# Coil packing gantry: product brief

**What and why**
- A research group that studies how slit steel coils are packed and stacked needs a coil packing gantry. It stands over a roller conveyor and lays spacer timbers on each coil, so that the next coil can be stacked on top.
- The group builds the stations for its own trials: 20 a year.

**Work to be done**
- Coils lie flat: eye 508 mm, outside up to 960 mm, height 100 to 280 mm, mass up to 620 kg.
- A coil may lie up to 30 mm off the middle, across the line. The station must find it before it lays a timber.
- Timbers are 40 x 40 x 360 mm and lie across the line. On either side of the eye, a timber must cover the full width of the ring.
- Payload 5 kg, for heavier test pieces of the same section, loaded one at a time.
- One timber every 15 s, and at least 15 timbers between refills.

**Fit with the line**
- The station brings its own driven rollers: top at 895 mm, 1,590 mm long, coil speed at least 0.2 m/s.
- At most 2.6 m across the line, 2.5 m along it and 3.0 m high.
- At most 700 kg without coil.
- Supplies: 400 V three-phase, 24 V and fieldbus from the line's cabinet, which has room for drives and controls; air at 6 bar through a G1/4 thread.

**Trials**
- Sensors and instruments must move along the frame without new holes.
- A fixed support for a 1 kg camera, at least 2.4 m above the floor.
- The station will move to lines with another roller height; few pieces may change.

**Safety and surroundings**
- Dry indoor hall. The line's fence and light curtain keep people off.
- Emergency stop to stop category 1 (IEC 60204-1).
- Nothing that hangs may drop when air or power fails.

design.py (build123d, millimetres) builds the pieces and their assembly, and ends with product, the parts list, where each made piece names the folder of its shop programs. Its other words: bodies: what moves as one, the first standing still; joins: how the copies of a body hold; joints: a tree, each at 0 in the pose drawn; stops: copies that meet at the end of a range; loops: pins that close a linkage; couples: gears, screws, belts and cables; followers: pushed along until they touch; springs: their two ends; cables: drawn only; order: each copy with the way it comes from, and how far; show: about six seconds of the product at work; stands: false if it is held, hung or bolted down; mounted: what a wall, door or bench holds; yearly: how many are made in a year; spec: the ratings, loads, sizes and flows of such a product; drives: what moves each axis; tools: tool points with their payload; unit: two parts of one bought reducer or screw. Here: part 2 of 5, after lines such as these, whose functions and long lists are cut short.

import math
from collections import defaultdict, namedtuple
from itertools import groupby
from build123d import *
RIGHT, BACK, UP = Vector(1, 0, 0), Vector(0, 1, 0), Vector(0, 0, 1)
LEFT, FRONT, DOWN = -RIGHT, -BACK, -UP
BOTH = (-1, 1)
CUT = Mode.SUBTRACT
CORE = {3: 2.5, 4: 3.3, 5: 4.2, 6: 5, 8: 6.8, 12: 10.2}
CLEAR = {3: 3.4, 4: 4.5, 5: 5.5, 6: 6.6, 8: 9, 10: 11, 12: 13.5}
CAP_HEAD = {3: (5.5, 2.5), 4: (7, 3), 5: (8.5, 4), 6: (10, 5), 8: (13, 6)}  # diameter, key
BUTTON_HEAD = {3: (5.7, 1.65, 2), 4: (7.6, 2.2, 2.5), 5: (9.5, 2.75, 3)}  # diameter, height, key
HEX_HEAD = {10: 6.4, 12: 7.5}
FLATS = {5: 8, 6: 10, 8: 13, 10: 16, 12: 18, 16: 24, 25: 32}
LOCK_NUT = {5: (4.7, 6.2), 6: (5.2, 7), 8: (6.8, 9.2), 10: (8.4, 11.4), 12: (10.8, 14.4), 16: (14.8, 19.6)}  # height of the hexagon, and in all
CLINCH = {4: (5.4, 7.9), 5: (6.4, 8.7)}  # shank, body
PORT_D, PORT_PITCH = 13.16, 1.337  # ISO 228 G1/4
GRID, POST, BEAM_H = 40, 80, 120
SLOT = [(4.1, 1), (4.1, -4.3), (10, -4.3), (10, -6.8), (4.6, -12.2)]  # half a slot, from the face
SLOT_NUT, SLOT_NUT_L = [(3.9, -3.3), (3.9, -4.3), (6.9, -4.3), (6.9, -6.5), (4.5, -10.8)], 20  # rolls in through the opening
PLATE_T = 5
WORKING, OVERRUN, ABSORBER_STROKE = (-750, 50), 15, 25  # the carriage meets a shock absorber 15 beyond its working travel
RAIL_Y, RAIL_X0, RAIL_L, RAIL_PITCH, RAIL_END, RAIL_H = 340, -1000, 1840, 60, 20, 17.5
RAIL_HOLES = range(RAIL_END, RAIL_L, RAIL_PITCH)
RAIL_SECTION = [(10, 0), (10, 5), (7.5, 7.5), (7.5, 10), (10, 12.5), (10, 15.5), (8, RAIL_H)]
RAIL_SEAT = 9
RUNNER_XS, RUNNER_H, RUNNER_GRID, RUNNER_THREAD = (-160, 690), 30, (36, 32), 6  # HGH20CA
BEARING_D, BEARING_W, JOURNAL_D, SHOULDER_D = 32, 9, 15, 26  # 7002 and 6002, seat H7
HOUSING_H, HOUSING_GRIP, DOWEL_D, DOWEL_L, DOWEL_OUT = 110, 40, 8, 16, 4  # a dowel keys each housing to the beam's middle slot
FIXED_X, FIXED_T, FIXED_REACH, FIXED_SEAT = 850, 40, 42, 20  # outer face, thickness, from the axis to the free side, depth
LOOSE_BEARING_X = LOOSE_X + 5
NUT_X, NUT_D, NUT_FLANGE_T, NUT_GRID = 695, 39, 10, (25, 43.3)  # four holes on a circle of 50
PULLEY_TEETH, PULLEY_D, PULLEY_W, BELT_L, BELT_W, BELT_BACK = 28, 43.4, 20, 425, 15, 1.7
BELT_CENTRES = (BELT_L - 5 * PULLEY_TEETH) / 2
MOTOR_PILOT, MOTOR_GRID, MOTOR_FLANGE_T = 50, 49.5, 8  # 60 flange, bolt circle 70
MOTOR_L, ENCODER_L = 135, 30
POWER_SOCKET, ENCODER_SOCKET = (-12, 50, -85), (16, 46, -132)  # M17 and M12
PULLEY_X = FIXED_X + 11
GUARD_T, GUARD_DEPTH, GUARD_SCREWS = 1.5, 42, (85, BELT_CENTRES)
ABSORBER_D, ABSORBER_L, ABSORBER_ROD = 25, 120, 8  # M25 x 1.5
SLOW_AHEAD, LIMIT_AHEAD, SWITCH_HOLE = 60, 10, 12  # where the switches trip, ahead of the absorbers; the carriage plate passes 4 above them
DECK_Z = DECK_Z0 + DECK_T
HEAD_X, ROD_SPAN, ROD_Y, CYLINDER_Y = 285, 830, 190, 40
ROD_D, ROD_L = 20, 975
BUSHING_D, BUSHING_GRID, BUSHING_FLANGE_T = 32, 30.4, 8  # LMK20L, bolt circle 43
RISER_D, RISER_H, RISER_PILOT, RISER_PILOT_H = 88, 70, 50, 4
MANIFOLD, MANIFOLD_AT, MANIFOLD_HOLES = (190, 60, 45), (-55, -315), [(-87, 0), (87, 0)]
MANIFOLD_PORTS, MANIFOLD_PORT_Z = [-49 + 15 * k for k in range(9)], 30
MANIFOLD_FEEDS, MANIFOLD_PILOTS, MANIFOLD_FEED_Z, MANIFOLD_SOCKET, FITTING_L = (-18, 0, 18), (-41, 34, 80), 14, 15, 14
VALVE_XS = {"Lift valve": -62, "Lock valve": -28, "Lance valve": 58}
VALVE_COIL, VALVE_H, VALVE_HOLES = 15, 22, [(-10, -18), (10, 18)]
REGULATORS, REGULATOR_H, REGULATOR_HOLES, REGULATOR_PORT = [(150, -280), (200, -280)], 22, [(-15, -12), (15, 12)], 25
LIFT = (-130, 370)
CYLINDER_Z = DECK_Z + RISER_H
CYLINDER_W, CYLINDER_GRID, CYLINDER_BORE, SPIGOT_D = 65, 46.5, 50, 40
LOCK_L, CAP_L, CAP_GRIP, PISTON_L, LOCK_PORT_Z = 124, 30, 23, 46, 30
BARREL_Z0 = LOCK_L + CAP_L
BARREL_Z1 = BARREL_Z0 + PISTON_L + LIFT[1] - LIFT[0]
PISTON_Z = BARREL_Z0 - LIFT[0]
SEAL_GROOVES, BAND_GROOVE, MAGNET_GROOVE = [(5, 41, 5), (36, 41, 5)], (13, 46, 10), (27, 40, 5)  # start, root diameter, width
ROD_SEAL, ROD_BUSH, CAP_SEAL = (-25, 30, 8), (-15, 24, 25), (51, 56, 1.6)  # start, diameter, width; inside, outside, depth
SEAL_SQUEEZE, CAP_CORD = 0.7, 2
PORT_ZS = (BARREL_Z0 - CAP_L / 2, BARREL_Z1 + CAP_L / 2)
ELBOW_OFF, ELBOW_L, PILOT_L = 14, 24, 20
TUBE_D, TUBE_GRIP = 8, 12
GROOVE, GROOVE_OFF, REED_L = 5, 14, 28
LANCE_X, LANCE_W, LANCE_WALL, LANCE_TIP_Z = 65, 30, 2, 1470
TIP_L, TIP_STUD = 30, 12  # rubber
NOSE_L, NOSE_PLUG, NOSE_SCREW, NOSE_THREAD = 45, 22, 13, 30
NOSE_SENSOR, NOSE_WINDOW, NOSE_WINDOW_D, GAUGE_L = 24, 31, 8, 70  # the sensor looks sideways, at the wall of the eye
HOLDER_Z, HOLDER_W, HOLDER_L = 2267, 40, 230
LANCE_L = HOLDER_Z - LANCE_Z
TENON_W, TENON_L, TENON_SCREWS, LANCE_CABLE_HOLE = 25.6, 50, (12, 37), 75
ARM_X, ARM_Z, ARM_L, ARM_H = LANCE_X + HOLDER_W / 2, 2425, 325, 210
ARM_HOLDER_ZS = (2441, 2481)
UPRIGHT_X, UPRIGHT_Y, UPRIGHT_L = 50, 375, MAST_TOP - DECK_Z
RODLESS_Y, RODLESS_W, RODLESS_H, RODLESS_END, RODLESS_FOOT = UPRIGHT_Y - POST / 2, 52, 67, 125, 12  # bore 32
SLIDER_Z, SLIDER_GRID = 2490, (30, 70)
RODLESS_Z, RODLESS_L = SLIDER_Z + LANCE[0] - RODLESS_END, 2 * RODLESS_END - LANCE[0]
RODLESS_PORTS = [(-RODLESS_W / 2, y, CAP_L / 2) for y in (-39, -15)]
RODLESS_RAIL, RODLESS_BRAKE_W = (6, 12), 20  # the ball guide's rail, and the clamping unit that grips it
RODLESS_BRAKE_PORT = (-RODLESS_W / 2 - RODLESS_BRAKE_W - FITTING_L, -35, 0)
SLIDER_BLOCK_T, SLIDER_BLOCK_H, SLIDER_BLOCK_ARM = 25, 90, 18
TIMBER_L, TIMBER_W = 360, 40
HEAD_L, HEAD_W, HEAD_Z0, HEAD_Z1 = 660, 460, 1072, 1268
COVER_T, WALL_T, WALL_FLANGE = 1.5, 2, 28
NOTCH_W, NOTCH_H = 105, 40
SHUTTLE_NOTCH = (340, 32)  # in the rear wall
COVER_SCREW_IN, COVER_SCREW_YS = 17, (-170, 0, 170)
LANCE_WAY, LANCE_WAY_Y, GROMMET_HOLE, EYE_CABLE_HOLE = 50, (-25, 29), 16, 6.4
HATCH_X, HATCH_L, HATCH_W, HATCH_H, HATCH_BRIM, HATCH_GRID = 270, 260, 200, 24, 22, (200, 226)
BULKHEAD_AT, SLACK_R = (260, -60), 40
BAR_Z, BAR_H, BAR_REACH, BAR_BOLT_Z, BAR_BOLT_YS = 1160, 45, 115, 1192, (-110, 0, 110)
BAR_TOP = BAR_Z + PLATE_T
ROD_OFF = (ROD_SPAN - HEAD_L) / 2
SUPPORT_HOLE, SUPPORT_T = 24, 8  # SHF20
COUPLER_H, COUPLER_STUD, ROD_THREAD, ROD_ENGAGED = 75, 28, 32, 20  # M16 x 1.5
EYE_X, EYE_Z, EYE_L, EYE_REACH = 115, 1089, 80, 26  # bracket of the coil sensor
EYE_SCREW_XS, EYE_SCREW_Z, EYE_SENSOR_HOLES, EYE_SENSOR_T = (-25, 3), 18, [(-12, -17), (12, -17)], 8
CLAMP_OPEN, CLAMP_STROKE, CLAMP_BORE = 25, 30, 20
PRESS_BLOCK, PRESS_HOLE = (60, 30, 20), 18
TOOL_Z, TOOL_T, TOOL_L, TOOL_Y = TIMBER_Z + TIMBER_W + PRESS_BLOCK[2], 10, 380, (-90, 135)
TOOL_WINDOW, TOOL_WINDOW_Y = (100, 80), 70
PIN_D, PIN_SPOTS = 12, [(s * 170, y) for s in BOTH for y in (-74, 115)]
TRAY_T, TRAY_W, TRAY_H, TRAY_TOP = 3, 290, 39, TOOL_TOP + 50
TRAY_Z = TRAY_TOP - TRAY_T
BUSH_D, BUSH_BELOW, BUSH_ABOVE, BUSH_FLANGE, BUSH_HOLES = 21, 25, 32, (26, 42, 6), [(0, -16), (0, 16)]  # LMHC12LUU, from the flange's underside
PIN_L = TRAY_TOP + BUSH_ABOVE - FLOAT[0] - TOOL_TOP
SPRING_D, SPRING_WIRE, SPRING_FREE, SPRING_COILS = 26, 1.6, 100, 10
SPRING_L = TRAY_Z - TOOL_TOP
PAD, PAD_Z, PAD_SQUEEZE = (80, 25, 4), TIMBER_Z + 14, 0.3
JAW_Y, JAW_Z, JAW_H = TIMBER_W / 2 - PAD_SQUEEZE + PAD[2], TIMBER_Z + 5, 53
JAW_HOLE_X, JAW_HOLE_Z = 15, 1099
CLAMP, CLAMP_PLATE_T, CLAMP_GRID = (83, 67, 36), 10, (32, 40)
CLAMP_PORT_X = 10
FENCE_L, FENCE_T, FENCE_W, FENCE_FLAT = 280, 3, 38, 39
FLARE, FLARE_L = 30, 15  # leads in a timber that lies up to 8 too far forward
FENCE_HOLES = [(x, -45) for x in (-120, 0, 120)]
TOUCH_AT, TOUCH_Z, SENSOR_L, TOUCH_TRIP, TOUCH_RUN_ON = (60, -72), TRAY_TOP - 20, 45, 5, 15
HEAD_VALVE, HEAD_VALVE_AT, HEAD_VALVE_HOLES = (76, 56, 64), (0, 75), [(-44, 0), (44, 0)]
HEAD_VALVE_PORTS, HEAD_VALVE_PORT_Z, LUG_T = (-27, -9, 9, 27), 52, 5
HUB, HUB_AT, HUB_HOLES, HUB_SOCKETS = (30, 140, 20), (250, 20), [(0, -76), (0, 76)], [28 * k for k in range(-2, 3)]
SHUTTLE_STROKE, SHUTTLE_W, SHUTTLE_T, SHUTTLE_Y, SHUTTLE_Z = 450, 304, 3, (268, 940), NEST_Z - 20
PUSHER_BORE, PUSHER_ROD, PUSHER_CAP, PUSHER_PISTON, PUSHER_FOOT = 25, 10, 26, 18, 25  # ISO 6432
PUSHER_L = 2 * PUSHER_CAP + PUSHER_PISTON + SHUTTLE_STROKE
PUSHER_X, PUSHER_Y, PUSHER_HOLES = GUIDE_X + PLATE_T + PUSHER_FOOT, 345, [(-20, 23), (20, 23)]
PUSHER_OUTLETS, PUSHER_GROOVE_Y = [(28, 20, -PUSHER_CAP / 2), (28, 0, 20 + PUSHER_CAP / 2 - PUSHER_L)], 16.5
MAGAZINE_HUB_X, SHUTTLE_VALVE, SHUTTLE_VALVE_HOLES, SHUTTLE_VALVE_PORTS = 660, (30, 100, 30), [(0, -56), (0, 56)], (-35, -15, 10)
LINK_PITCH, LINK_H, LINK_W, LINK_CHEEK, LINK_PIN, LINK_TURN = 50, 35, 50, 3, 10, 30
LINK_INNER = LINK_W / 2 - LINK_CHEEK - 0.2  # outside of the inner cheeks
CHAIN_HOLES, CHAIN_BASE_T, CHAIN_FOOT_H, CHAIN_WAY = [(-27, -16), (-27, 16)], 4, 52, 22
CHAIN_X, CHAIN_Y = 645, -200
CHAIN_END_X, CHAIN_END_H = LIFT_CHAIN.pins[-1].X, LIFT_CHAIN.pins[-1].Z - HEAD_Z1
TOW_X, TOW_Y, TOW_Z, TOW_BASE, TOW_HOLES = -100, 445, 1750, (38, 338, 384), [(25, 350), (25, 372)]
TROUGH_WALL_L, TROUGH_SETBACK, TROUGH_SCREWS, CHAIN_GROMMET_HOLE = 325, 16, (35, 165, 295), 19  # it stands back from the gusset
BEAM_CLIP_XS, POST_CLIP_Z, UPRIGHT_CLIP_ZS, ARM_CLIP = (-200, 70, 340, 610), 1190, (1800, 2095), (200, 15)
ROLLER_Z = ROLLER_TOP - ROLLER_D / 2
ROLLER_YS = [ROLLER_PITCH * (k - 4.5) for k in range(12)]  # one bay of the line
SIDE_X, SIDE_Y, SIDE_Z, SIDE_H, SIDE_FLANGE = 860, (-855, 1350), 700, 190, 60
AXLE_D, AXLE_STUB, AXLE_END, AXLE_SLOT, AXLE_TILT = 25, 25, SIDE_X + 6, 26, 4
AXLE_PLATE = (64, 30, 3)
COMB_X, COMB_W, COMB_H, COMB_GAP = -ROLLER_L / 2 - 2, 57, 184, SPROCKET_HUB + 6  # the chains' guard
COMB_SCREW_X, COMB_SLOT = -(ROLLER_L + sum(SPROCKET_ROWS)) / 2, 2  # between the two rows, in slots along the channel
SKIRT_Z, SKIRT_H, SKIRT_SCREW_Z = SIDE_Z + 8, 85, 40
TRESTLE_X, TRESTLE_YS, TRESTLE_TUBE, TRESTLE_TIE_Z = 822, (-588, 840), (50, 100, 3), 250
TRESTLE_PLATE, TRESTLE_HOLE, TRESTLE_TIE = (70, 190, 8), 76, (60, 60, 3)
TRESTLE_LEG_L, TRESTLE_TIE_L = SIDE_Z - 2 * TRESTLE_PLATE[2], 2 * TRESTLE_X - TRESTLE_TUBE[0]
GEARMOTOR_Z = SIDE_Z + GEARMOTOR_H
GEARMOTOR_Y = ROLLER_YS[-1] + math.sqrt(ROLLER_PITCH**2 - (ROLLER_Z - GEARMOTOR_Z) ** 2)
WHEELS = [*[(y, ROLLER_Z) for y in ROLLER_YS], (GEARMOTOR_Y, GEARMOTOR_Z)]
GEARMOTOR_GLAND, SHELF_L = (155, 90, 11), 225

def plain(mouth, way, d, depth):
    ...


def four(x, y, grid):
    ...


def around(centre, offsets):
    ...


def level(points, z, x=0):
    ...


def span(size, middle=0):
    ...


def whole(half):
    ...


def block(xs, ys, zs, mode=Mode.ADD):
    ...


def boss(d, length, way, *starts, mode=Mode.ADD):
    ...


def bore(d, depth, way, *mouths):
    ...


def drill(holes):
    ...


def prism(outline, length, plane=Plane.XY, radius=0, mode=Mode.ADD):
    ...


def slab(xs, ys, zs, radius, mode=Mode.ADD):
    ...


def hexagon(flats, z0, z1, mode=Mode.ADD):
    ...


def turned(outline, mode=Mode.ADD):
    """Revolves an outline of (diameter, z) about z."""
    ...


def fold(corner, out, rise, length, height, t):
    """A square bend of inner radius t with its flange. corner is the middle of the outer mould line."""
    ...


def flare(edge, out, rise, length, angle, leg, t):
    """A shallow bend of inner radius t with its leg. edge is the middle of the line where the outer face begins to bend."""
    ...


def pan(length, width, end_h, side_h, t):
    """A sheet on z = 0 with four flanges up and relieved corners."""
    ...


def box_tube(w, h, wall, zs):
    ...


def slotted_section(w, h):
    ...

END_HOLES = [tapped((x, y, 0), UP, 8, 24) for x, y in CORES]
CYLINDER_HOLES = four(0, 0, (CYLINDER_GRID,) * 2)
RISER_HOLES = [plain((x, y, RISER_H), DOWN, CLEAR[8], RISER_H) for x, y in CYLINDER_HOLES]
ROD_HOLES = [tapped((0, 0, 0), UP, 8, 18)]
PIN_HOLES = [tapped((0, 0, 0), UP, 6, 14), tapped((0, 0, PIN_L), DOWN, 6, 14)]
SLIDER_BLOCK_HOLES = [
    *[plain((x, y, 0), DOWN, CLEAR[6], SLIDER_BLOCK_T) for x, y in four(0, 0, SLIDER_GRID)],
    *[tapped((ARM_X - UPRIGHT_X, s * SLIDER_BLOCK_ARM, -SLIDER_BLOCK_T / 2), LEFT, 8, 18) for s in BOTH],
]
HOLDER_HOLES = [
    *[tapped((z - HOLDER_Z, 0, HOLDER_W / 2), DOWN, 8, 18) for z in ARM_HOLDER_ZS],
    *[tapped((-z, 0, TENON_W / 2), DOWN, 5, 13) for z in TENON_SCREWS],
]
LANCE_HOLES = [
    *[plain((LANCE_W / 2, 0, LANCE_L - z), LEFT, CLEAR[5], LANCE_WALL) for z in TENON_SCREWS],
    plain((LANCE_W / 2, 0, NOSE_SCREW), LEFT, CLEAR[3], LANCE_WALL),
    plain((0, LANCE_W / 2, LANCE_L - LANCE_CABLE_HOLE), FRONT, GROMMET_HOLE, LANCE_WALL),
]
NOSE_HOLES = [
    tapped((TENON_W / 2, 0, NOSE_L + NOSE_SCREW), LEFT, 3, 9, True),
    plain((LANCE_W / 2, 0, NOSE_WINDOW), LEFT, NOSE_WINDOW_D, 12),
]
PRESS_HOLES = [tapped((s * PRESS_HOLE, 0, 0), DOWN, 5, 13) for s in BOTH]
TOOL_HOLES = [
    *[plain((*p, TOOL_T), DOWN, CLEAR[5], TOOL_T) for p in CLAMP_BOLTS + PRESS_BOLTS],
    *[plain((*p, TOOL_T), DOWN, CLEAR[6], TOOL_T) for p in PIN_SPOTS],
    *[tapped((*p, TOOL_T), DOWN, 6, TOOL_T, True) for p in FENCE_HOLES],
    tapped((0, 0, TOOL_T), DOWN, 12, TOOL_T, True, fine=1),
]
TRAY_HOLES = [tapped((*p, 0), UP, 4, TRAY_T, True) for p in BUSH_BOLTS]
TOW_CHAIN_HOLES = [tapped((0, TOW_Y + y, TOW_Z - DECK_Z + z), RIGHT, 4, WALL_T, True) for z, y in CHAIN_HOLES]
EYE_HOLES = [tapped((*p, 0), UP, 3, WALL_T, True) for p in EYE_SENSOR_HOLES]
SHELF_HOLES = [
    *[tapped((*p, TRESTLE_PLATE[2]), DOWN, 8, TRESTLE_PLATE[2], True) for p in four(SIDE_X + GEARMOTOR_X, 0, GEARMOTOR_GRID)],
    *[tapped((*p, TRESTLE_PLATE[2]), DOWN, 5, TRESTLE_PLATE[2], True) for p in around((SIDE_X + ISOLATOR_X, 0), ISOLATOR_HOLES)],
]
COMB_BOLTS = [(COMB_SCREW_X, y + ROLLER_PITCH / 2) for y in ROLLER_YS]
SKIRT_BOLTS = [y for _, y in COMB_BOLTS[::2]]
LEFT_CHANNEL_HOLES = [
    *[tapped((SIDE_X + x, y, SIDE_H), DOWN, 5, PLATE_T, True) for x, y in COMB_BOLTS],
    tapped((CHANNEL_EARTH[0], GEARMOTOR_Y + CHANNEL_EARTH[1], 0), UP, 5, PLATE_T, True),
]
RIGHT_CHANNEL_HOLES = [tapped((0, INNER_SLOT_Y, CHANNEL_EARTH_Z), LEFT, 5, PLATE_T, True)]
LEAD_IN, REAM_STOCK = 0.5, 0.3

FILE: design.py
def make_tow_bracket():
    """Draws the moving end of the traverse's cable chain."""
    t, (reach, front, back), middle = WALL_T, TOW_BASE, TOW_Z - DECK_Z
    top = middle + LINK_H / 2 + 5
    with BuildPart() as bracket:
        block((2 * t, reach), (front, back), (0, t))
        fold((0, (front + back) / 2, 0), LEFT, UP, back - front, top, t)
        block((0, t), (back, TOW_Y + LINK_W / 2), (15, top))
        bore(CLEAR[5], t, UP, *TOW_HOLES)
        bore(CHAIN_GROMMET_HOLE, t, RIGHT, (0, TOW_Y, middle))
        drill(TOW_CHAIN_HOLES)
    return bracket.part


def make_cylinder_riser():
    pilot, c = RISER_PILOT - 0.1, LEAD_IN
    with BuildPart() as riser:
        turned([(SPIGOT_D, -RISER_PILOT_H), (pilot - 2 * c, -RISER_PILOT_H), (pilot, c - RISER_PILOT_H), (pilot, 0), (RISER_D, 0),
                (RISER_D, RISER_H - c), (RISER_D - 2 * c, RISER_H), (SPIGOT_D + 2 * c, RISER_H), (SPIGOT_D, RISER_H - c)])
        drill(RISER_HOLES)
    return riser.part


def make_upright():
    with BuildPart() as upright:
        extrude(slotted_section(POST, POST), UPRIGHT_L)
        drill(END_HOLES)
    return upright.part


def make_slider_block():
    with BuildPart() as slider:
        slab((-RODLESS_W / 2, ARM_X - UPRIGHT_X), span(SLIDER_BLOCK_H), (-SLIDER_BLOCK_T, 0), 3)
        drill(SLIDER_BLOCK_HOLES)
    return slider.part


ARM_BOLTS = [(0, z) for z in ARM_HOLDER_ZS] + [(RODLESS_Y - RODLESS_H - SLIDER_BLOCK_T / 2, SLIDER_Z + s * SLIDER_BLOCK_ARM) for s in BOTH]


def make_lance_arm():
    nose, nose_h = HOLDER_W / 2, HOLDER_Z + HOLDER_L - ARM_Z
    with BuildPart() as arm:
        prism([(-nose, 0), (ARM_L, 0), (ARM_L, ARM_H), (nose, nose_h), (-nose, nose_h)], PLATE_T, radius=3)
        bore(CLEAR[8], PLATE_T, UP, *[(y, z - ARM_Z) for y, z in ARM_BOLTS])
        bore(CLEAR[5], PLATE_T, UP, ARM_CLIP)
    return arm.part


def make_lance_holder():
    with BuildPart() as holder:
        block((0, HOLDER_L), span(HOLDER_W), span(HOLDER_W))
        block((-TENON_L, 0), span(TENON_W), span(TENON_W))
        drill(HOLDER_HOLES)
    return holder.part


def make_lance():
    with BuildPart() as lance:
        box_tube(LANCE_W, LANCE_W, LANCE_WALL, (0, LANCE_L))
        drill(LANCE_HOLES)
    return lance.part


NOSE_STEM = [(TENON_W, NOSE_L), (TENON_W, NOSE_L + NOSE_PLUG - 1), (TENON_W - 2, NOSE_L + NOSE_PLUG)]


def make_lance_nose():
    top = NOSE_L + NOSE_PLUG
    with BuildPart() as nose:
        turned([(CORE[8], 0), (LANCE_W, 0), (LANCE_W, NOSE_L), *NOSE_STEM, (11, top), (11, NOSE_SENSOR - 2), (CORE[8], NOSE_SENSOR - 3.2)])
        bore(12, NOSE_THREAD, DOWN, (0, 0, top))  # M12 x 1
        bore(8, TIP_STUD + 3, UP, (0, 0))
        drill(NOSE_HOLES)
    return nose.part


# Head


def ground_shaft(d, length, holes):
    with BuildPart() as shaft:
        boss(d, length, UP, (0, 0))
        chamfer(shaft.edges().filter_by(GeomType.CIRCLE), 1)
        drill(holes)
    return shaft.part


def make_guide_rod():
    return ground_shaft(ROD_D, ROD_L, ROD_HOLES)


def make_cross_bar():
    """Both ends of the head take the same bar, so it has a hole for the piston rod on either side."""
    with BuildPart() as bar:
        block((2 * PLATE_T, BAR_REACH), span(HEAD_W), (0, PLATE_T))
        fillet(bar.edges().filter_by(Axis.Z).group_by(Axis.X)[-1], 10)
        fold((0, 0, 0), LEFT, UP, HEAD_W, BAR_H, PLATE_T)
        bore(17, PLATE_T, UP, *[(ROD_OFF, s * CYLINDER_Y) for s in BOTH])
        bore(CLEAR[8], PLATE_T, UP, *[(ROD_OFF, s * ROD_Y) for s in BOTH])
        bore(CLEAR[6], PLATE_T, UP, *[(ROD_OFF, a * ROD_Y + b * SUPPORT_HOLE) for a in BOTH for b in BOTH])
        bore(CLEAR[8], PLATE_T, RIGHT, *[(0, y, BAR_BOLT_Z - BAR_Z) for y in BAR_BOLT_YS])
    return bar.part


def make_end_wall():
    """Lies flat, with x across the head and y up from its lower edge."""
    t, width, height = WALL_T, HEAD_W - 2 * COVER_T - 0.6, HEAD_Z1 - COVER_T - HEAD_Z0
    with BuildPart() as wall:
        block(span(width - 4 * t), (0, height - 3 * t), (0, t))
        block(span(width - 6 * t), (0, height - 2 * t), (0, t))
        fold((0, height, 0), BACK, UP, width - 6 * t, WALL_FLANGE, t)
        for s in BOTH:
            fold((s * width / 2, (height - 3 * t) / 2, 0), RIGHT * s, UP, height - 3 * t, WALL_FLANGE, t)
        slab(span(NOTCH_W), span(2 * NOTCH_H), (0, t), 4, CUT)
        bore(CLEAR[8], t, UP, *[(x, BAR_BOLT_Z - HEAD_Z0) for x in BAR_BOLT_YS])
        bore(CLINCH[5][0], t, FRONT, *[(x, height, COVER_SCREW_IN) for x in COVER_SCREW_YS])
    return wall.part


COVER_BOLTS = [(s * (HEAD_L / 2 - COVER_SCREW_IN), y) for s in BOTH for y in COVER_SCREW_YS]
HATCH_BOLTS = four(HATCH_X - HEAD_X, 0, HATCH_GRID)
CHAIN_END_BOLTS = around((CHAIN_END_X - HEAD_X, CHAIN_Y), CHAIN_HOLES)


def make_head_cover():
    t, front = COVER_T, -HEAD_W / 2
    with BuildPart() as cover:
        block(span(HEAD_L), span(HEAD_W - 4 * t), (-t, 0))
        for s in BOTH:
            fold((0, s * HEAD_W / 2, 0), BACK * s, DOWN, HEAD_L, HEAD_Z1 - HEAD_Z0, t)
        slab(span(LANCE_WAY, LANCE_X - HEAD_X), LANCE_WAY_Y, (-t, 0), 6, CUT)
        slab(span(HATCH_L - 30, HATCH_X - HEAD_X), span(HATCH_W - 20), (-t, 0), 10, CUT)
        block(span(SHUTTLE_NOTCH[0]), (0, HEAD_W), span(2 * SHUTTLE_NOTCH[1], HEAD_Z0 - HEAD_Z1), CUT)
        bore(GROMMET_HOLE, t, DOWN, (CHAIN_END_X - HEAD_X, CHAIN_Y))
        bore(CLEAR[5], t, DOWN, *COVER_BOLTS)
        bore(CLINCH[5][0], t, DOWN, *HATCH_BOLTS)
        bore(CLINCH[4][0], t, DOWN, *CHAIN_END_BOLTS)
        bore(CLINCH[5][0], t, BACK, *[(EYE_X + x - HEAD_X, front, EYE_Z + EYE_SCREW_Z - HEAD_Z1) for x in EYE_SCREW_XS])
        bore(EYE_CABLE_HOLE, t, BACK, (EYE_X - HEAD_X, front, EYE_Z - EYE_SENSOR_T / 2 - HEAD_Z1))
    return cover.part


def make_hatch():
    """Lies upside down, its crown on z = 0."""
    t = COVER_T
    with BuildPart() as hatch:
        pan(HATCH_L, HATCH_W, HATCH_H - 1, HATCH_H - 2 * t, t)
        for s in BOTH:
            fold((0, s * (HATCH_W / 2 - t), HATCH_H), UP, BACK * s, HATCH_L - 6 * t, HATCH_BRIM + t, t)
        bore(CLEAR[5], HATCH_H, UP, *four(0, 0, HATCH_GRID))
        bore(12.5, t, UP, (BULKHEAD_AT[0] - HATCH_X, -BULKHEAD_AT[1]))
    return hatch.part


TRAY_BOLTS = around(HEAD_VALVE_AT, HEAD_VALVE_HOLES) + around(HUB_AT, HUB_HOLES)


def make_head_tray():
    length = HEAD_L - 2 * WALL_T
    with BuildPart() as tray:
        pan(length, TRAY_W, TRAY_H, TRAY_H, TRAY_T)
        slab(span(LANCE_WAY, LANCE_X - HEAD_X), LANCE_WAY_Y, (0, TRAY_T), 6, CUT)
        bore(CLEAR[8], length, RIGHT, *[(-length / 2, y, BAR_BOLT_Z - TRAY_Z) for y in BAR_BOLT_YS])
        bore(CLINCH[4][0], TRAY_T, UP, *TRAY_BOLTS)
        bore(12.5, TRAY_T, UP, TOUCH_AT)
        bore(30, TRAY_T, UP, (0, 0))
        bore(BUSH_D + 0.5, TRAY_T, UP, *PIN_SPOTS)  # the bushings are aligned on their pins before their flanges are tightened
        drill(TRAY_HOLES)
    return tray.part


def make_sensor_bracket():
    with BuildPart() as bracket:
        block(span(EYE_L), (-EYE_REACH, -2 * WALL_T), (0, WALL_T))
        fold((0, 0, 0), BACK, UP, EYE_L, 12, WALL_T)
        for x in EYE_SCREW_XS:
            block(span(16, x), (-WALL_T, 0), (12, EYE_SCREW_Z))
            boss(16, WALL_T, FRONT, (x, 0, EYE_SCREW_Z))
            bore(CLEAR[5], WALL_T, FRONT, (x, 0, EYE_SCREW_Z))
        drill(EYE_HOLES)
    return bracket.part


def make_float_pin():
    return ground_shaft(PIN_D, PIN_L, PIN_HOLES)


def make_float_spring():  # the envelope of its coils
    with BuildPart() as spring:
        boss(SPRING_D, SPRING_L, UP, (0, 0))
        bore(SPRING_D - 2 * SPRING_WIRE, SPRING_L, UP, (0, 0))
    return spring.part


def make_tool_plate():
    with BuildPart() as plate:
        slab(span(TOOL_L), TOOL_Y, (0, TOOL_T), 10)
        slab(span(TOOL_WINDOW[0]), span(TOOL_WINDOW[1], TOOL_WINDOW_Y), (0, TOOL_T), 10, CUT)
        drill(TOOL_HOLES)
    return plate.part


def make_fence():
    """The fixed jaw of both clamps. It is smooth, so that it slides off a timber that has been let go."""
    t, face = FENCE_T, -TIMBER_W / 2
    with BuildPart() as fence:
        block(span(FENCE_L), (face - FENCE_W, face - 2 * t), (-t, 0))
        fold((0, face, 0), BACK, DOWN, FENCE_L, FENCE_FLAT, t)
        flare((0, face, -FENCE_FLAT), DOWN, FRONT, FENCE_L, FLARE, FLARE_L, t)
        bore(CLEAR[6], t, DOWN, *FENCE_HOLES)
    return fence.part


def make_jaw():
    with BuildPart() as jaw:
        slab(span(PAD[0] + 4), (0, JAW_H), (0, PLATE_T), 3)
        bore(CLEAR[5], PLATE_T, UP, *[(s * JAW_HOLE_X, JAW_HOLE_Z - JAW_Z) for s in BOTH])
    return jaw.part


def make_jaw_pad():
    with BuildPart() as pad:
        slab(span(PAD[0]), (0, PAD[1]), (0, PAD[2]), 3)
    return pad.part


def make_press_block():
    with BuildPart() as press:
        block(span(PRESS_BLOCK[0]), span(PRESS_BLOCK[1]), (-PRESS_BLOCK[2], 0))
        drill(PRESS_HOLES)
    return press.part


# Conveyor bay


def side_channel(inward, seats, tapped_holes=(), drop_in=False):
    t, length, middle, axles = PLATE_T, SIDE_Y[1] - SIDE_Y[0], sum(SIDE_Y) / 2, ROLLER_Z - SIDE_Z
    with BuildPart() as side:
        block((0, inward.X * t), SIDE_Y, (2 * t, SIDE_H - 2 * t))
        fold((0, middle, 0), DOWN, inward, length, SIDE_FLANGE, t)
        fold((0, middle, SIDE_H), UP, inward, length, SIDE_FLANGE, t)
        if drop_in:
            with BuildSketch(Plane.YZ), Locations(*[(y, axles - AXLE_D / 2 + SIDE_H / 2) for y in ROLLER_YS]):
                SlotOverall(SIDE_H, AXLE_SLOT, rotation=90)
            extrude(amount=SIDE_FLANGE, dir=inward, mode=CUT)
        else:
            bore(CLEAR[12], t, inward, *[(0, y, axles) for y in ROLLER_YS])
        bore(CLEAR[10], t, UP, *[(inward.X * (SIDE_X - TRESTLE_X), y + s * TRESTLE_HOLE) for y in seats for s in BOTH])
        drill(tapped_holes)
    return side.part


def make_left_channel():
    return side_channel(RIGHT, (*TRESTLE_YS, GEARMOTOR_Y), LEFT_CHANNEL_HOLES)


def make_right_channel():
    return side_channel(LEFT, TRESTLE_YS, RIGHT_CHANNEL_HOLES, drop_in=True)


def make_axle_plate():
    length, width, t = AXLE_PLATE
    with BuildPart() as plate:
        with BuildSketch():
            SlotOverall(length, width)
            Circle(CLEAR[12] / 2, mode=CUT)
        extrude(amount=t)
    return plate.part


def make_chain_guard():
    """Hangs from the left channel, reaches down between the rollers' hubs, and shuts the channel's ends."""
    t = GUARD_T
    with BuildPart() as guard:
        block((-COMB_W, -2 * t), SIDE_Y, (0, t))
        for s, end in zip(BOTH, SIDE_Y):
            block((-COMB_W, -3 * t), (end, end + s * t), (0, t))
            fold((-(COMB_W + 3 * t) / 2, end + s * 3 * t, t), BACK * s, DOWN, COMB_W - 3 * t, COMB_H, t)
        fold((0, sum(SIDE_Y) / 2, t), RIGHT, DOWN, SIDE_Y[1] - SIDE_Y[0], COMB_H, t)
        with BuildSketch(Plane.YZ), Locations(*[(y, z - SIDE_Z - SIDE_H - COMB_H / 2) for y, z in WHEELS]):
            SlotCenterToCenter(COMB_H, COMB_GAP, rotation=90)
        extrude(amount=-t, mode=CUT)
        with BuildSketch(), Locations(*around((-COMB_X, 0), COMB_BOLTS)):
            SlotCenterToCenter(COMB_SLOT, CLEAR[5], rotation=90)
        extrude(amount=t, mode=CUT)
        bore(CLINCH[4][0], t, LEFT, *[(0, y, SKIRT_Z + SKIRT_SCREW_Z - SIDE_Z - SIDE_H) for y in SKIRT_BOLTS])
    return guard.part


def make_guard_skirt():
    """Shuts the guard's slots below the hubs."""
    with BuildPart() as skirt:
        slab((SIDE_Y[0], ROLLER_YS[-1] + COMB_GAP), (0, SKIRT_H), (0, GUARD_T), 4)
        slab((SIDE_Y[0], GEARMOTOR_Y + COMB_GAP), (0, GEARMOTOR_Z - COMB_GAP / 2 + 1 - SKIRT_Z), (0, GUARD_T), 4)
        bore(CLEAR[4], GUARD_T, UP, *[(y, SKIRT_SCREW_Z) for y in SKIRT_BOLTS])
    return skirt.part


def make_trestle_leg():
    with BuildPart() as leg:
        box_tube(*TRESTLE_TUBE, (0, TRESTLE_LEG_L))
    return leg.part


TRESTLE_VENT = [plain((0, -TRESTLE_TIE[1] / 2, TRESTLE_TIE_L / 2), BACK, 5, TRESTLE_TIE[2])]


def make_trestle_tie():
    with BuildPart() as tie:
        box_tube(*TRESTLE_TIE, (0, TRESTLE_TIE_L))
        drill(TRESTLE_VENT)
    return tie.part


def make_trestle_plate():
    """The middle hole vents the welded leg."""
    with BuildPart() as plate:
        slab(span(TRESTLE_PLATE[0]), span(TRESTLE_PLATE[1]), (0, TRESTLE_PLATE[2]), 6)
        bore(CLEAR[10], TRESTLE_PLATE[2], UP, *[(0, k * TRESTLE_HOLE) for k in (-1, 0, 1)])
    return plate.part


def make_motor_shelf():
    with BuildPart() as shelf:
        slab((0, SHELF_L), span(TRESTLE_PLATE[1]), (0, TRESTLE_PLATE[2]), 6)
        bore(CLEAR[10], TRESTLE_PLATE[2], UP, *[(SIDE_X - TRESTLE_X, s * TRESTLE_HOLE) for s in BOTH])
        drill(SHELF_HOLES)
    return shelf.part


# Standard parts


def make_screw(standard, m, length):
    with BuildPart() as screw:
        turned([(0, 0), (m, 0), (m, 0.5 - length), (m - 1, -length), (0, -length)])
        if standard == "ISO4762":
            d, key = CAP_HEAD[m]
            boss(d, m, UP, (0, 0))
            hexagon(key, m / 2, m, CUT)
        elif standard == "ISO7380":
            d, height, key = BUTTON_HEAD[m]
            turned([(0, 0), (d, 0), (d, 0.4), (0.8 * d, 0.6 * height), (0.45 * d, height), (0, height)])
            hexagon(key, 0.8, height, CUT)
        elif standard == "ISO10642":
            turned([(0, 0), (2.24 * m, 0), (m, -0.62 * m), (0, -0.62 * m)])
            hexagon(5, -3.5, 0, CUT)
        elif standard == "ISO4017":
            hexagon(FLATS[m], 0, HEX_HEAD[m])
        else:
            hexagon(m / 2, -2, 0, CUT)
    return screw.part


def make_lock_nut(m):
    with BuildPart() as nut:
        hexagon(FLATS[m], 0, LOCK_NUT[m][0])
        boss(0.9 * FLATS[m], LOCK_NUT[m][1], UP, (0, 0))
        bore(m, LOCK_NUT[m][1], UP, (0, 0))
    return nut.part


def make_nut(m, height):
    with BuildPart() as nut:
        hexagon(FLATS[m], 0, height)
        bore(m, height, UP, (0, 0))
    return nut.part


def make_thin_nut(m):
    return make_nut(m, m / 2)


def make_clinch_nut(m):
    shank, body = CLINCH[m]
    with BuildPart() as nut:
        turned([(m, -0.9), (shank, -0.9), (shank, 0), (body, 0), (body, 2), (m, 2)])
    return nut.part


def make_slot_nut(m):
    """Its origin lies in the profile's face, with x along the slot. A sprung ball keeps it where it is put."""
    with BuildPart() as nut:
        prism(whole(SLOT_NUT), SLOT_NUT_L, Plane.YZ.offset(-SLOT_NUT_L / 2))
        boss(3.5, 2, UP, (7, 0, SLOT[-1][1]))
        bore(m, 11, DOWN, (0, 0))
    return nut.part


def make_slot_strip():
    with BuildPart() as strip:
        prism(whole(SLOT_NUT), RAIL_L, Plane.YZ)
        bore(5, 11, DOWN, *[(x, 0) for x in RAIL_HOLES])
    return strip.part


def make_dowel():
    with BuildPart() as dowel:
        boss(DOWEL_D, DOWEL_L, UP, (0, 0))
        chamfer(dowel.edges().filter_by(GeomType.CIRCLE), 0.8)
    return dowel.part


def make_ring(inside, outside, width):
    with BuildPart() as ring:
        turned([(inside, 0), (outside, 0), (outside, width), (inside, width)])
    return ring.part


def make_groove_ring(groove, outside):
    _, root, width = groove
    return make_ring(root, outside, width)


# Bought parts of the traverse


def make_rail(length):
    holes = range(RAIL_END, length, RAIL_PITCH)
    with BuildPart() as rail:
        prism(whole(RAIL_SECTION), length, Plane.YZ)
        bore(6, RAIL_H, UP, *[(x, 0) for x in holes])
        bore(9.5, RAIL_H, UP, *[(x, 0, RAIL_SEAT) for x in holes])
    return rail.part


def make_runner_block():
    way = [(y + 0.05, z + 0.05 * (z > 15)) for y, z in RAIL_SECTION]
    with BuildPart() as runner:
        block(span(50.5), span(44), (4.6, RUNNER_H))
        block(span(77.5), span(43), (4.6, RUNNER_H - 1))
        prism(whole(way), 80, Plane.YZ.offset(-40), mode=CUT)
        bore(5, RUNNER_THREAD, DOWN, *[(*p, RUNNER_H) for p in four(0, 0, RUNNER_GRID)])
    return runner.part


KEY_L, KEY_Z = 14, PULLEY_X + PULLEY_W / 2 - FIXED_X  # DIN 6885
KEYS = {12: (4, 3.5), 14: (5, 4)}  # by shaft: width of the key, and its underside from the axis


def keyseat(shaft):
    width, floor = KEYS[shaft]
    block(span(width), (floor, shaft), span(KEY_L, KEY_Z), CUT)


def make_key(shaft):
    width, floor = KEYS[shaft]
    with BuildPart() as key:
        block(span(width), (floor, floor + width), span(KEY_L, KEY_Z))
    return key.part

def make_ball_screw():
    """z = 0 is the fixed housing's outer face. The ball track is left off."""
    far, near, nose = LOOSE_BEARING_X - FIXED_X, -FIXED_SEAT, PULLEY_X - FIXED_X
    with BuildPart() as screw:
        turned([(0, far - 4), (14, far - 4), (JOURNAL_D, far - 3.5), (JOURNAL_D, far - 1.05), (14.3, far - 1.05), (14.3, far), (JOURNAL_D, far),
                (JOURNAL_D, far + BEARING_W), (20, far + BEARING_W), (20, near), (JOURNAL_D, near), (JOURNAL_D, nose - 0.5), (14, nose),
                (11.98, nose), (11.98, nose + PULLEY_W - 0.5), (11, nose + PULLEY_W), (0, nose + PULLEY_W)])
        keyseat(12)
    return screw.part


def make_ball_nut():
    with BuildPart() as nut:
        boss(62, NUT_FLANGE_T, UP, (0, 0))
        block(span(41), span(62), (0, NUT_FLANGE_T), Mode.INTERSECT)
        boss(NUT_D - 0.03, 45, DOWN, (0, 0))
        bore(20.06, 55, DOWN, (0, 0, NUT_FLANGE_T))
        bore(CLEAR[5], NUT_FLANGE_T, UP, *four(0, 0, NUT_GRID))
    return nut.part


def make_bearing_nut():
    with BuildPart() as nut:
        turned([(JOURNAL_D, 0), (20, 0), (20, 2), (24, 2), (24, 10), (JOURNAL_D, 10)])
        block(span(21), span(21), (0, 10), Mode.INTERSECT)
    return nut.part


def make_circlip():
    with BuildPart() as clip:
        turned([(14.3, 0), (19, 0), (19, 1), (14.3, 1)])
        block(span(3), (0, 10), (0, 1), CUT)
    return clip.part


def make_servo_motor():
    with BuildPart() as motor:
        slab(span(60), span(60), (-MOTOR_FLANGE_T, 0), 4)
        prism(whole([(18, -30), (18, -22), (22, -18), (30, -18), (30, 18), (22, 18), (18, 22), (18, 30)]), MOTOR_L, Plane.XY.offset(-MOTOR_L))
        boss(56, ENCODER_L, DOWN, (0, 0, -MOTOR_L))
        boss(MOTOR_PILOT - 0.03, 3, UP, (0, 0))
        for (x, y, z), d in ((POWER_SOCKET, 17), (ENCODER_SOCKET, 12)):
            block(span(36), (18, 34), (z - 22, z))
            block(span(d + 6, x), (32, y + d / 2 + 3), (z - 22, z))
            bore(d, 10, DOWN, (x, y, z))
        bore(CLEAR[5], MOTOR_FLANGE_T, DOWN, *four(0, 0, (MOTOR_GRID,) * 2))
        turned([(0, 3), (14.1, 3), (14.1, -19.9), (31, -19.9), (31, -80.1), (14.1, -80.1), (14.1, -151), (0, -151)], CUT)
    return motor.part


def make_servo_rotor():
    with BuildPart() as rotor:
        turned([(0, 30), (13, 30), (13.98, 29.5), (13.98, -20), (30, -20), (30, -80), (13.98, -80), (13.98, -150), (0, -150)])
        keyseat(14)
    return rotor.part


def make_pulley(shaft, flanged):
    width, floor = KEYS[shaft]
    with BuildPart() as pulley:
        with BuildSketch():
            Circle(PULLEY_D / 2)
            with PolarLocations(PULLEY_D / 2 - 0.6, PULLEY_TEETH):
                Circle(1.6, mode=CUT)
        extrude(amount=PULLEY_W)
        if flanged:
            boss(50, 1.5, UP, (0, 0, 0), (0, 0, PULLEY_W - 1.5))
        bore(shaft, PULLEY_W, UP, (0, 0))
        block(span(width), (0, floor + width + 0.3), (0, PULLEY_W), CUT)
        bore(4, PULLEY_D, RIGHT, (0, 0, PULLEY_W / 2))
    return pulley.part


def band(centres, d, width, mode=Mode.ADD):
    """The outline round two equal wheels."""
    with BuildSketch() as sketch, Locations((centres / 2, 0)):
        SlotCenterToCenter(centres, d)
    extrude(sketch.sketch, width / 2, both=True, mode=mode)


def make_timing_belt():  # without its teeth
    with BuildPart() as belt:
        band(BELT_CENTRES, PULLEY_D + 2 * BELT_BACK, BELT_W)
        band(BELT_CENTRES, PULLEY_D + 0.1, BELT_W, CUT)
    return belt.part


ABSORBER_PISTON_Z = ABSORBER_L - 20


def make_shock_absorber():
    with BuildPart() as absorber:
        boss(ABSORBER_D, ABSORBER_L, UP, (0, 0))
        bore(ABSORBER_ROD + 0.06, ABSORBER_L - ABSORBER_PISTON_Z, UP, (0, 0, ABSORBER_PISTON_Z))
        bore(14, ABSORBER_STROKE + 10, DOWN, (0, 0, ABSORBER_PISTON_Z))
    return absorber.part


def make_absorber_rod():
    with BuildPart() as rod:
        boss(13.9, 10, DOWN, (0, 0, ABSORBER_PISTON_Z))
        boss(ABSORBER_ROD, ABSORBER_L + ABSORBER_STROKE - ABSORBER_PISTON_Z, UP, (0, 0, ABSORBER_PISTON_Z))
    return rod.part


def make_limit_switch():
    with BuildPart() as switch:
        slab(span(40), span(26), (0, 26), 3)
        for s in BOTH:
            bore(CLEAR[5], RAIL_SEAT, UP, (s * SWITCH_HOLE, 0))
            bore(9.5, 26, UP, (s * SWITCH_HOLE, 0, RAIL_SEAT))
    return switch.part


# Bought parts of the lift and the lance


def make_ball_bushing():
    with BuildPart() as bushing:
        slab(span(42), span(42), (0, BUSHING_FLANGE_T), 5)
        boss(BUSHING_D - 0.02, 72, DOWN, (0, 0))
        bore(ROD_D + 0.05, 80, DOWN, (0, 0, BUSHING_FLANGE_T))
        bore(CLEAR[5], BUSHING_FLANGE_T, UP, *four(0, 0, (BUSHING_GRID,) * 2))
    return bushing.part


def make_rod_support():
    with BuildPart() as support:
        prism(whole([(6, -30), (19, 0), (6, 30)]), SUPPORT_T, radius=5)
        boss(34, 20, UP, (0, 0))
        block((12, 24), span(16), (SUPPORT_T, 20))
        boss(8.5, 5, FRONT, (18, -8, 14))
        bore(ROD_D + 0.02, 20, UP, (0, 0))
        block((0, 24), span(1.5), (0, 20), CUT)
        bore(7, SUPPORT_T, UP, *[(0, s * SUPPORT_HOLE) for s in BOTH])
    return support.part


def make_lift_barrel():
    """Rod lock, front cap and profile barrel."""
    half = CYLINDER_W / 2
    with BuildPart() as barrel:
        slab(span(CYLINDER_W), span(CYLINDER_W), (0, LOCK_L - 1), 5)
        slab(span(CYLINDER_W - 2), span(CYLINDER_W - 2), (LOCK_L - 1, LOCK_L), 5)
        slab(span(CYLINDER_W), span(CYLINDER_W), (LOCK_L, BARREL_Z0), 5)
        with BuildSketch(Plane.XY.offset(BARREL_Z0)):
            RectangleRounded(CYLINDER_W, CYLINDER_W, 9)
            with PolarLocations(half - GROOVE / 2, 4), GridLocations(0, 2 * GROOVE_OFF, 1, 2):
                Rectangle(GROOVE, GROOVE, mode=CUT)
        extrude(amount=BARREL_Z1 - BARREL_Z0)
        boss(SPIGOT_D - 0.1, 28, DOWN, (0, 0))
        boss(13, FITTING_L, FRONT, (0, -half, LOCK_PORT_Z))
        bore(TUBE_D, TUBE_GRIP, BACK, (0, -half - FITTING_L, LOCK_PORT_Z))
        turned([(0, -28), (ROD_D + 0.3, -28), (ROD_D + 0.3, BARREL_Z0 - 21), (26.4, BARREL_Z0 - 21), (26.4, BARREL_Z0),
                (CYLINDER_BORE, BARREL_Z0), (CYLINDER_BORE, BARREL_Z1), (0, BARREL_Z1)], CUT)
        for z, d, width in (ROD_SEAL, ROD_BUSH):
            bore(d, width, UP, (0, 0, z))
        bore(8, 18, UP, *CYLINDER_HOLES)
        bore(6, 22, DOWN, *[(*p, BARREL_Z1) for p in CYLINDER_HOLES])
        bore(PORT_D, 11, BACK, (0, -half, PORT_ZS[0]))
        bore(6, half, BACK, (0, -half, PORT_ZS[0]))
    return barrel.part


def make_lift_rear_cap():
    with BuildPart() as cap:
        slab(span(CYLINDER_W), span(CYLINDER_W), (BARREL_Z1, BARREL_Z1 + CAP_L), 5)
        bore(26.4, 21, UP, (0, 0, BARREL_Z1))
        inside, outside, depth = CAP_SEAL
        turned([(inside, BARREL_Z1), (outside, BARREL_Z1), (outside, BARREL_Z1 + depth), (inside, BARREL_Z1 + depth)], CUT)
        bore(CLEAR[6], CAP_L, UP, *[(*p, BARREL_Z1) for p in CYLINDER_HOLES])
        bore(12, CAP_L, UP, *[(*p, BARREL_Z1 + CAP_GRIP) for p in CYLINDER_HOLES])
        bore(PORT_D, 11, BACK, (0, -CYLINDER_W / 2, PORT_ZS[1]))
        bore(6, CYLINDER_W / 2, BACK, (0, -CYLINDER_W / 2, PORT_ZS[1]))
    return cap.part


def make_cap_seal():
    with BuildPart() as seal:
        Torus(sum(CAP_SEAL[:2]) / 4, CAP_CORD / 2)
    return seal.part


ROD_TIP = BAR_TOP + COUPLER_H - ROD_ENGAGED - CYLINDER_Z
ROD_EXTENSION = -ROD_TIP - LIFT[1] - 37 - ROD_THREAD  # beyond the standard's WH of 37


def make_lift_piston():
    """Piston with its seal grooves and cushion sleeves, and the rod."""
    low, high, d = PISTON_Z, PISTON_Z + PISTON_L, CYLINDER_BORE - 0.3
    grooves = [p for z, root, w in sorted([*SEAL_GROOVES, BAND_GROOVE, MAGNET_GROOVE])
               for p in ((d, low + z), (root, low + z), (root, low + z + w), (d, low + z + w))]
    with BuildPart() as piston:
        turned([(0, ROD_TIP), (14, ROD_TIP), (16, ROD_TIP + 1), (16, ROD_TIP + ROD_THREAD), (ROD_D, ROD_TIP + ROD_THREAD), (ROD_D, low - 20),
                (26, low - 20), (26, low), (d, low), *grooves, (d, high), (26, high), (26, high + 20), (0, high + 20)])
        for s in BOTH:
            block((s * 8.5, s * ROD_D), span(ROD_D), span(10, ROD_TIP + ROD_THREAD + 7), CUT)
    return piston.part


def make_floating_joint():
    with BuildPart() as joint:
        turned([(0, -COUPLER_STUD), (16, -COUPLER_STUD), (16, 18), (41, 18), (45, 22), (45, 54), (36, 60), (0, 60)])
        hexagon(24, 0, 8)
        hexagon(27, 60, COUPLER_H)
        bore(16, ROD_ENGAGED + 4, DOWN, (0, 0, COUPLER_H))
    return joint.part


def make_port_elbow(needle=True, piloted=False):
    with BuildPart() as elbow:
        turned([(0, -8), (PORT_D, -8), (PORT_D, 0), (18, 0), (18, 24), (0, 24)])
        boss(14, ELBOW_L, RIGHT, (0, 0, ELBOW_OFF))
        if needle:
            boss(10, 10, UP, (0, 0, 24))
        if piloted:
            boss(9, PILOT_L, BACK, (0, 0, ELBOW_OFF))
            boss(10, PILOT_L, FRONT, (0, 0, ELBOW_OFF))  # second needle, with the bleed button
        bore(6, ELBOW_OFF + 12, UP, (0, 0, -8))
        bore(5, ELBOW_L, RIGHT, (0, 0, ELBOW_OFF))
        bore(TUBE_D, TUBE_GRIP, LEFT, (ELBOW_L, 0, ELBOW_OFF))
    return elbow.part


def make_reed_switch():
    with BuildPart() as switch:
        block(span(GROOVE), span(GROOVE), (0, REED_L))
    return switch.part


def make_lance_barrel():
    """Rodless cylinder with its end feet; the back lies on y = 0."""
    axis = -RODLESS_W / 2
    with BuildPart() as barrel:
        slab(span(RODLESS_W), (-RODLESS_W, 0), (0, RODLESS_L), 3)
        for z, s in ((0, -1), (RODLESS_L, 1)):
            block(span(60), (-PLATE_T, 0), (z - s * 4, z + s * (RODLESS_FOOT + 10)))
            bore(CLEAR[8], PLATE_T, FRONT, *[(x, 0, z + s * RODLESS_FOOT) for x in span(GRID)])
        bore(32, RODLESS_L - 2 * CAP_L, UP, (0, axis, CAP_L))
        block(span(8), (-RODLESS_W, axis), (CAP_L, RODLESS_L - CAP_L), CUT)
        for x, y in four(0, axis, (RODLESS_W - GROOVE, 2 * GROOVE_OFF)):
            block(span(GROOVE, x), span(GROOVE, y), (CAP_L, RODLESS_L - CAP_L), CUT)
        block((axis - RODLESS_RAIL[0], axis), span(RODLESS_RAIL[1], axis), (CAP_L, RODLESS_L - CAP_L))
        bore(PORT_D, 11, RIGHT, *RODLESS_PORTS)
    return barrel.part


def make_lance_piston():
    length, half = 2 * (RODLESS_END - CAP_L), RODLESS_W / 2
    with BuildPart() as piston:
        boss(31.9, length, UP, (0, -half, -length / 2))
        block(span(7.9), (-RODLESS_H, -half), span(100))
        block((-half - RODLESS_BRAKE_W, half), (-RODLESS_H, -RODLESS_W - 0.05), span(140))
        block((-half - RODLESS_BRAKE_W, -half - 0.5), (-RODLESS_H, -10), span(140))
        block((-half - RODLESS_RAIL[0] - 0.05, -half), span(RODLESS_RAIL[1] + 0.1, -half), span(140), CUT)
        boss(9, FITTING_L, RIGHT, RODLESS_BRAKE_PORT)
        bore(6, 13, BACK, *[(x, -RODLESS_H, z) for x, z in four(0, 0, SLIDER_GRID)])
    return piston.part


def make_lance_tip():
    with BuildPart() as tip:
        turned([(0, TIP_STUD), (8, TIP_STUD), (8, 0), (LANCE_W, 0), (LANCE_W, -6), (22, -TIP_L), (0, -TIP_L)])
    return tip.part


def make_distance_sensor():
    with BuildPart() as sensor:
        turned([(0, 0), (10.5, 0), (10.5, 14), (12, 14), (12, GAUGE_L - 10), (10, GAUGE_L - 10), (10, GAUGE_L), (0, GAUGE_L)])
        bore(6, 2, LEFT, (6, 0, NOSE_WINDOW - NOSE_SENSOR))
    return sensor.part


def cheeks(outside, pivot, xs, zs):
    """The two side plates of a chain link or end bracket, round about their pivot."""
    for s in BOTH:
        block(xs, (s * outside, s * (outside - LINK_CHEEK)), zs)
        boss(LINK_H, LINK_CHEEK, FRONT * s, Vector(pivot) + BACK * (s * outside))


def pins(pivot):
    for s in BOTH:
        boss(LINK_PIN - 0.2, LINK_CHEEK, BACK * s, Vector(pivot) + BACK * (s * LINK_INNER))


def make_chain_link():  # without the lugs that limit its bend
    middle = LINK_PITCH / 2
    with BuildPart() as link:
        cheeks(LINK_W / 2, (0, 0, 0), (0, middle + 4), span(LINK_H))
        cheeks(LINK_INNER, (LINK_PITCH, 0, 0), (middle - 4, LINK_PITCH), span(LINK_H))
        pins((LINK_PITCH, 0, 0))
        for s in BOTH:
            block(span(8, middle), span(LINK_CHEEK, s * LINK_INNER), span(LINK_H))
            block(span(22, middle), span(2 * (LINK_INNER - LINK_CHEEK) - 1), (s * LINK_H / 2, s * (LINK_H / 2 - LINK_CHEEK)))
            block(span(8, middle), span(2 * LINK_INNER), (s * LINK_H / 2, s * (LINK_H / 2 - LINK_CHEEK)))
        bore(LINK_PIN, LINK_W, BACK, (0, -LINK_W / 2, 0))
    return link.part


def make_chain_foot():
    with BuildPart() as foot:
        block((-34, LINK_H / 2), span(2 * LINK_INNER), (0, CHAIN_BASE_T))
        cheeks(LINK_INNER, (0, 0, CHAIN_FOOT_H), span(LINK_H), (0, CHAIN_FOOT_H))
        pins((0, 0, CHAIN_FOOT_H))
        bore(CLEAR[4], CHAIN_BASE_T, UP, *CHAIN_HOLES)
        bore(CHAIN_WAY, CHAIN_BASE_T, UP, (0, 0))
    return foot.part


def make_chain_end():
    with BuildPart() as end:
        block((-34, LINK_H / 2), span(LINK_W), (0, CHAIN_BASE_T))
        cheeks(LINK_W / 2, (0, 0, CHAIN_END_H), span(LINK_H), (0, CHAIN_END_H))
        bore(LINK_PIN, LINK_W, BACK, (0, -LINK_W / 2, CHAIN_END_H))
        bore(CLEAR[4], CHAIN_BASE_T, UP, *CHAIN_HOLES)
        bore(CHAIN_WAY, CHAIN_BASE_T, UP, (0, 0))
    return end.part


# Bought parts of the gripper and the magazine


def make_float_bushing():
    width, length, t = BUSH_FLANGE
    with BuildPart() as bushing:
        boss(length, t, UP, (0, 0))
        block(span(width), span(length), (0, t), Mode.INTERSECT)
        boss(BUSH_D, BUSH_BELOW + BUSH_ABOVE, UP, (0, 0, -BUSH_BELOW))
        bore(PIN_D + 0.05, BUSH_BELOW + BUSH_ABOVE, UP, (0, 0, -BUSH_BELOW))
        bore(CLEAR[4], t, UP, *BUSH_HOLES)
    return bushing.part


def make_shuttle_cylinder():
    """With its foot, flow controls and switch rail. z = 0 is the front shoulder."""
    barrel, foot = (PUSHER_CAP - PUSHER_L, -PUSHER_CAP), -PUSHER_FOOT
    with BuildPart() as cylinder:
        turned([(0, 22), (22, 22), (22, 0), (32, 0), (32, barrel[1]), (26.5, barrel[1]), (26.5, barrel[0]), (32, barrel[0]), (32, -PUSHER_L), (0, -PUSHER_L)])
        block((foot, 20), span(54), (0, PLATE_T))
        block((foot, foot + PLATE_T), span(54), (0, 32))
        hexagon(27, PLATE_T, 15)
        for (x, y, z), way in zip(PUSHER_OUTLETS, (FRONT, DOWN)):
            boss(11, 20, way, (x, y, z))
            boss(14, x + 10, RIGHT, Vector(0, y, z) + way * 20)
        block(span(GROOVE + 4), (0, PUSHER_GROOVE_Y + GROOVE / 2), barrel)
        block(span(GROOVE), span(GROOVE, PUSHER_GROOVE_Y), barrel, CUT)
        bore(PUSHER_BORE, barrel[1] - barrel[0], UP, (0, 0, barrel[0]))
        bore(PUSHER_ROD + 0.06, PUSHER_CAP + 22, UP, (0, 0, barrel[1]))
        bore(CLEAR[6], PLATE_T, RIGHT, *[(foot, *p) for p in PUSHER_HOLES])
    return cylinder.part


PUSHER_STUD_Z, PUSHER_STUD = PUSHER_Y - SHUTTLE_Y[0] - SHUTTLE_T, 20


def make_shuttle_rod():
    """Piston, rod and floating joint."""
    low, high, joint, d = PUSHER_CAP - PUSHER_L, PUSHER_CAP + PUSHER_PISTON - PUSHER_L, PUSHER_STUD_Z, PUSHER_BORE - 0.1
    with BuildPart() as rod:
        turned([(0, low), (d, low), (d, high), (PUSHER_ROD, high), (PUSHER_ROD, joint - 45), (17, joint - 45), (17, joint - 36), (26, joint - 33),
                (26, joint - 10), (10, joint - 10), (10, joint + PUSHER_STUD), (0, joint + PUSHER_STUD)])
        hexagon(FLATS[10], joint - 6, joint)
    return rod.part


def make_clamp_body():
    """Guided cylinder: its top lies on z = 0, its front on y = 0."""
    width, length, height = CLAMP
    with BuildPart() as clamp:
        block(span(width), (0, length), (-height, 0))
        bore(12.06, length, BACK, *[(s * 29, 0, -height / 2) for s in BOTH])
        bore(10.06, 15, BACK, (0, 0, -height / 2))
        bore(CLAMP_BORE, CLAMP_STROKE + 11, BACK, (0, 15, -height / 2))
        bore(5, 9, DOWN, *four(0, length / 2, CLAMP_GRID))
        boss(11, FITTING_L, BACK, *[(s * CLAMP_PORT_X, length, -height / 2) for s in BOTH])
    return clamp.part


def make_clamp_slide():
    axis, piston = -CLAMP[2] / 2, 15 + CLAMP_STROKE - CLAMP_OPEN
    with BuildPart() as slide:
        block(span(CLAMP[0] - 2), (-CLAMP_OPEN - CLAMP_PLATE_T, -CLAMP_OPEN), span(30, axis))
        boss(12, CLAMP[1], BACK, *[(s * 29, -CLAMP_OPEN, axis) for s in BOTH])
        boss(10, CLAMP_OPEN + piston, BACK, (0, -CLAMP_OPEN, axis))
        boss(CLAMP_BORE - 0.1, 10, BACK, (0, piston, axis))
        bore(5, CLAMP_PLATE_T, FRONT, *[(s * JAW_HOLE_X, -CLAMP_OPEN, JAW_HOLE_Z - TOOL_Z) for s in BOTH])
    return slide.part


def make_barrel_sensor():
    with BuildPart() as sensor:
        turned([(0, 0), (12, 0), (12, 34), (10, 34), (10, SENSOR_L), (0, SENSOR_L)])
    return sensor.part


def make_coil_sensor():
    with BuildPart() as sensor:
        slab(span(34), (-24, -5), (-EYE_SENSOR_T, 0), 2)
        bore(CLEAR[3], EYE_SENSOR_T, DOWN, *EYE_SENSOR_HOLES)
        bore(8, 1, UP, (0, -15, -EYE_SENSOR_T))
    return sensor.part


# Valves and electrics


VALVE_BOLTS = [p for x in VALVE_XS.values() for p in around((x, 0), VALVE_HOLES)]


def make_valve_manifold():
    length, width, height = MANIFOLD
    with BuildPart() as manifold:
        slab(span(length), span(width), (0, height), 2)
        boss(13, FITTING_L, BACK, *[(x, width / 2, MANIFOLD_PORT_Z) for x in MANIFOLD_PORTS])
        boss(9, FITTING_L, BACK, *[(x, width / 2, MANIFOLD_FEED_Z) for x in MANIFOLD_PILOTS])
        boss(11, FITTING_L, RIGHT, *[(length / 2, y, MANIFOLD_FEED_Z) for y in MANIFOLD_FEEDS])
        boss(15, 26, LEFT, *[(-length / 2, s * 16, 20) for s in BOTH])  # silencers
        bore(CLEAR[5], height, UP, *MANIFOLD_HOLES)
        bore(4, 11, DOWN, *level(VALVE_BOLTS, height))
        bore(12, 10, DOWN, (MANIFOLD_SOCKET, 0, height))
    return manifold.part


def make_solenoid_valve(coils):
    """Its coils plug into the manifold."""
    with BuildPart() as valve:
        slab(span(30), span(60), (0, VALVE_H), 2)
        for s in BOTH[:coils]:
            slab(span(24), (s * 28, s * (30 + VALVE_COIL)), (2, VALVE_H + 3), 3)
        bore(CLEAR[4], VALVE_H, UP, *VALVE_HOLES)
    return valve.part


def make_shuttle_valve():
    width, length, height = SHUTTLE_VALVE
    with BuildPart() as valve:
        slab(span(width), span(length + 24), (0, LUG_T), 4)
        slab(span(width), span(length), (0, height), 3)
        boss(11, FITTING_L, UP, *[(0, y, height) for y in SHUTTLE_VALVE_PORTS])
        bore(12, 10, DOWN, (0, -SHUTTLE_VALVE_PORTS[0], height))
        bore(CLEAR[4], LUG_T, UP, *SHUTTLE_VALVE_HOLES)
    return valve.part


def make_regulator():
    with BuildPart() as regulator:
        slab(span(40), span(70), (0, REGULATOR_H), 4)
        boss(24, 20, UP, (0, 0, REGULATOR_H))
        boss(11, FITTING_L, UP, *[(0, s * REGULATOR_PORT, REGULATOR_H) for s in BOTH])
        bore(CLEAR[4], REGULATOR_H, UP, *REGULATOR_HOLES)
    return regulator.part
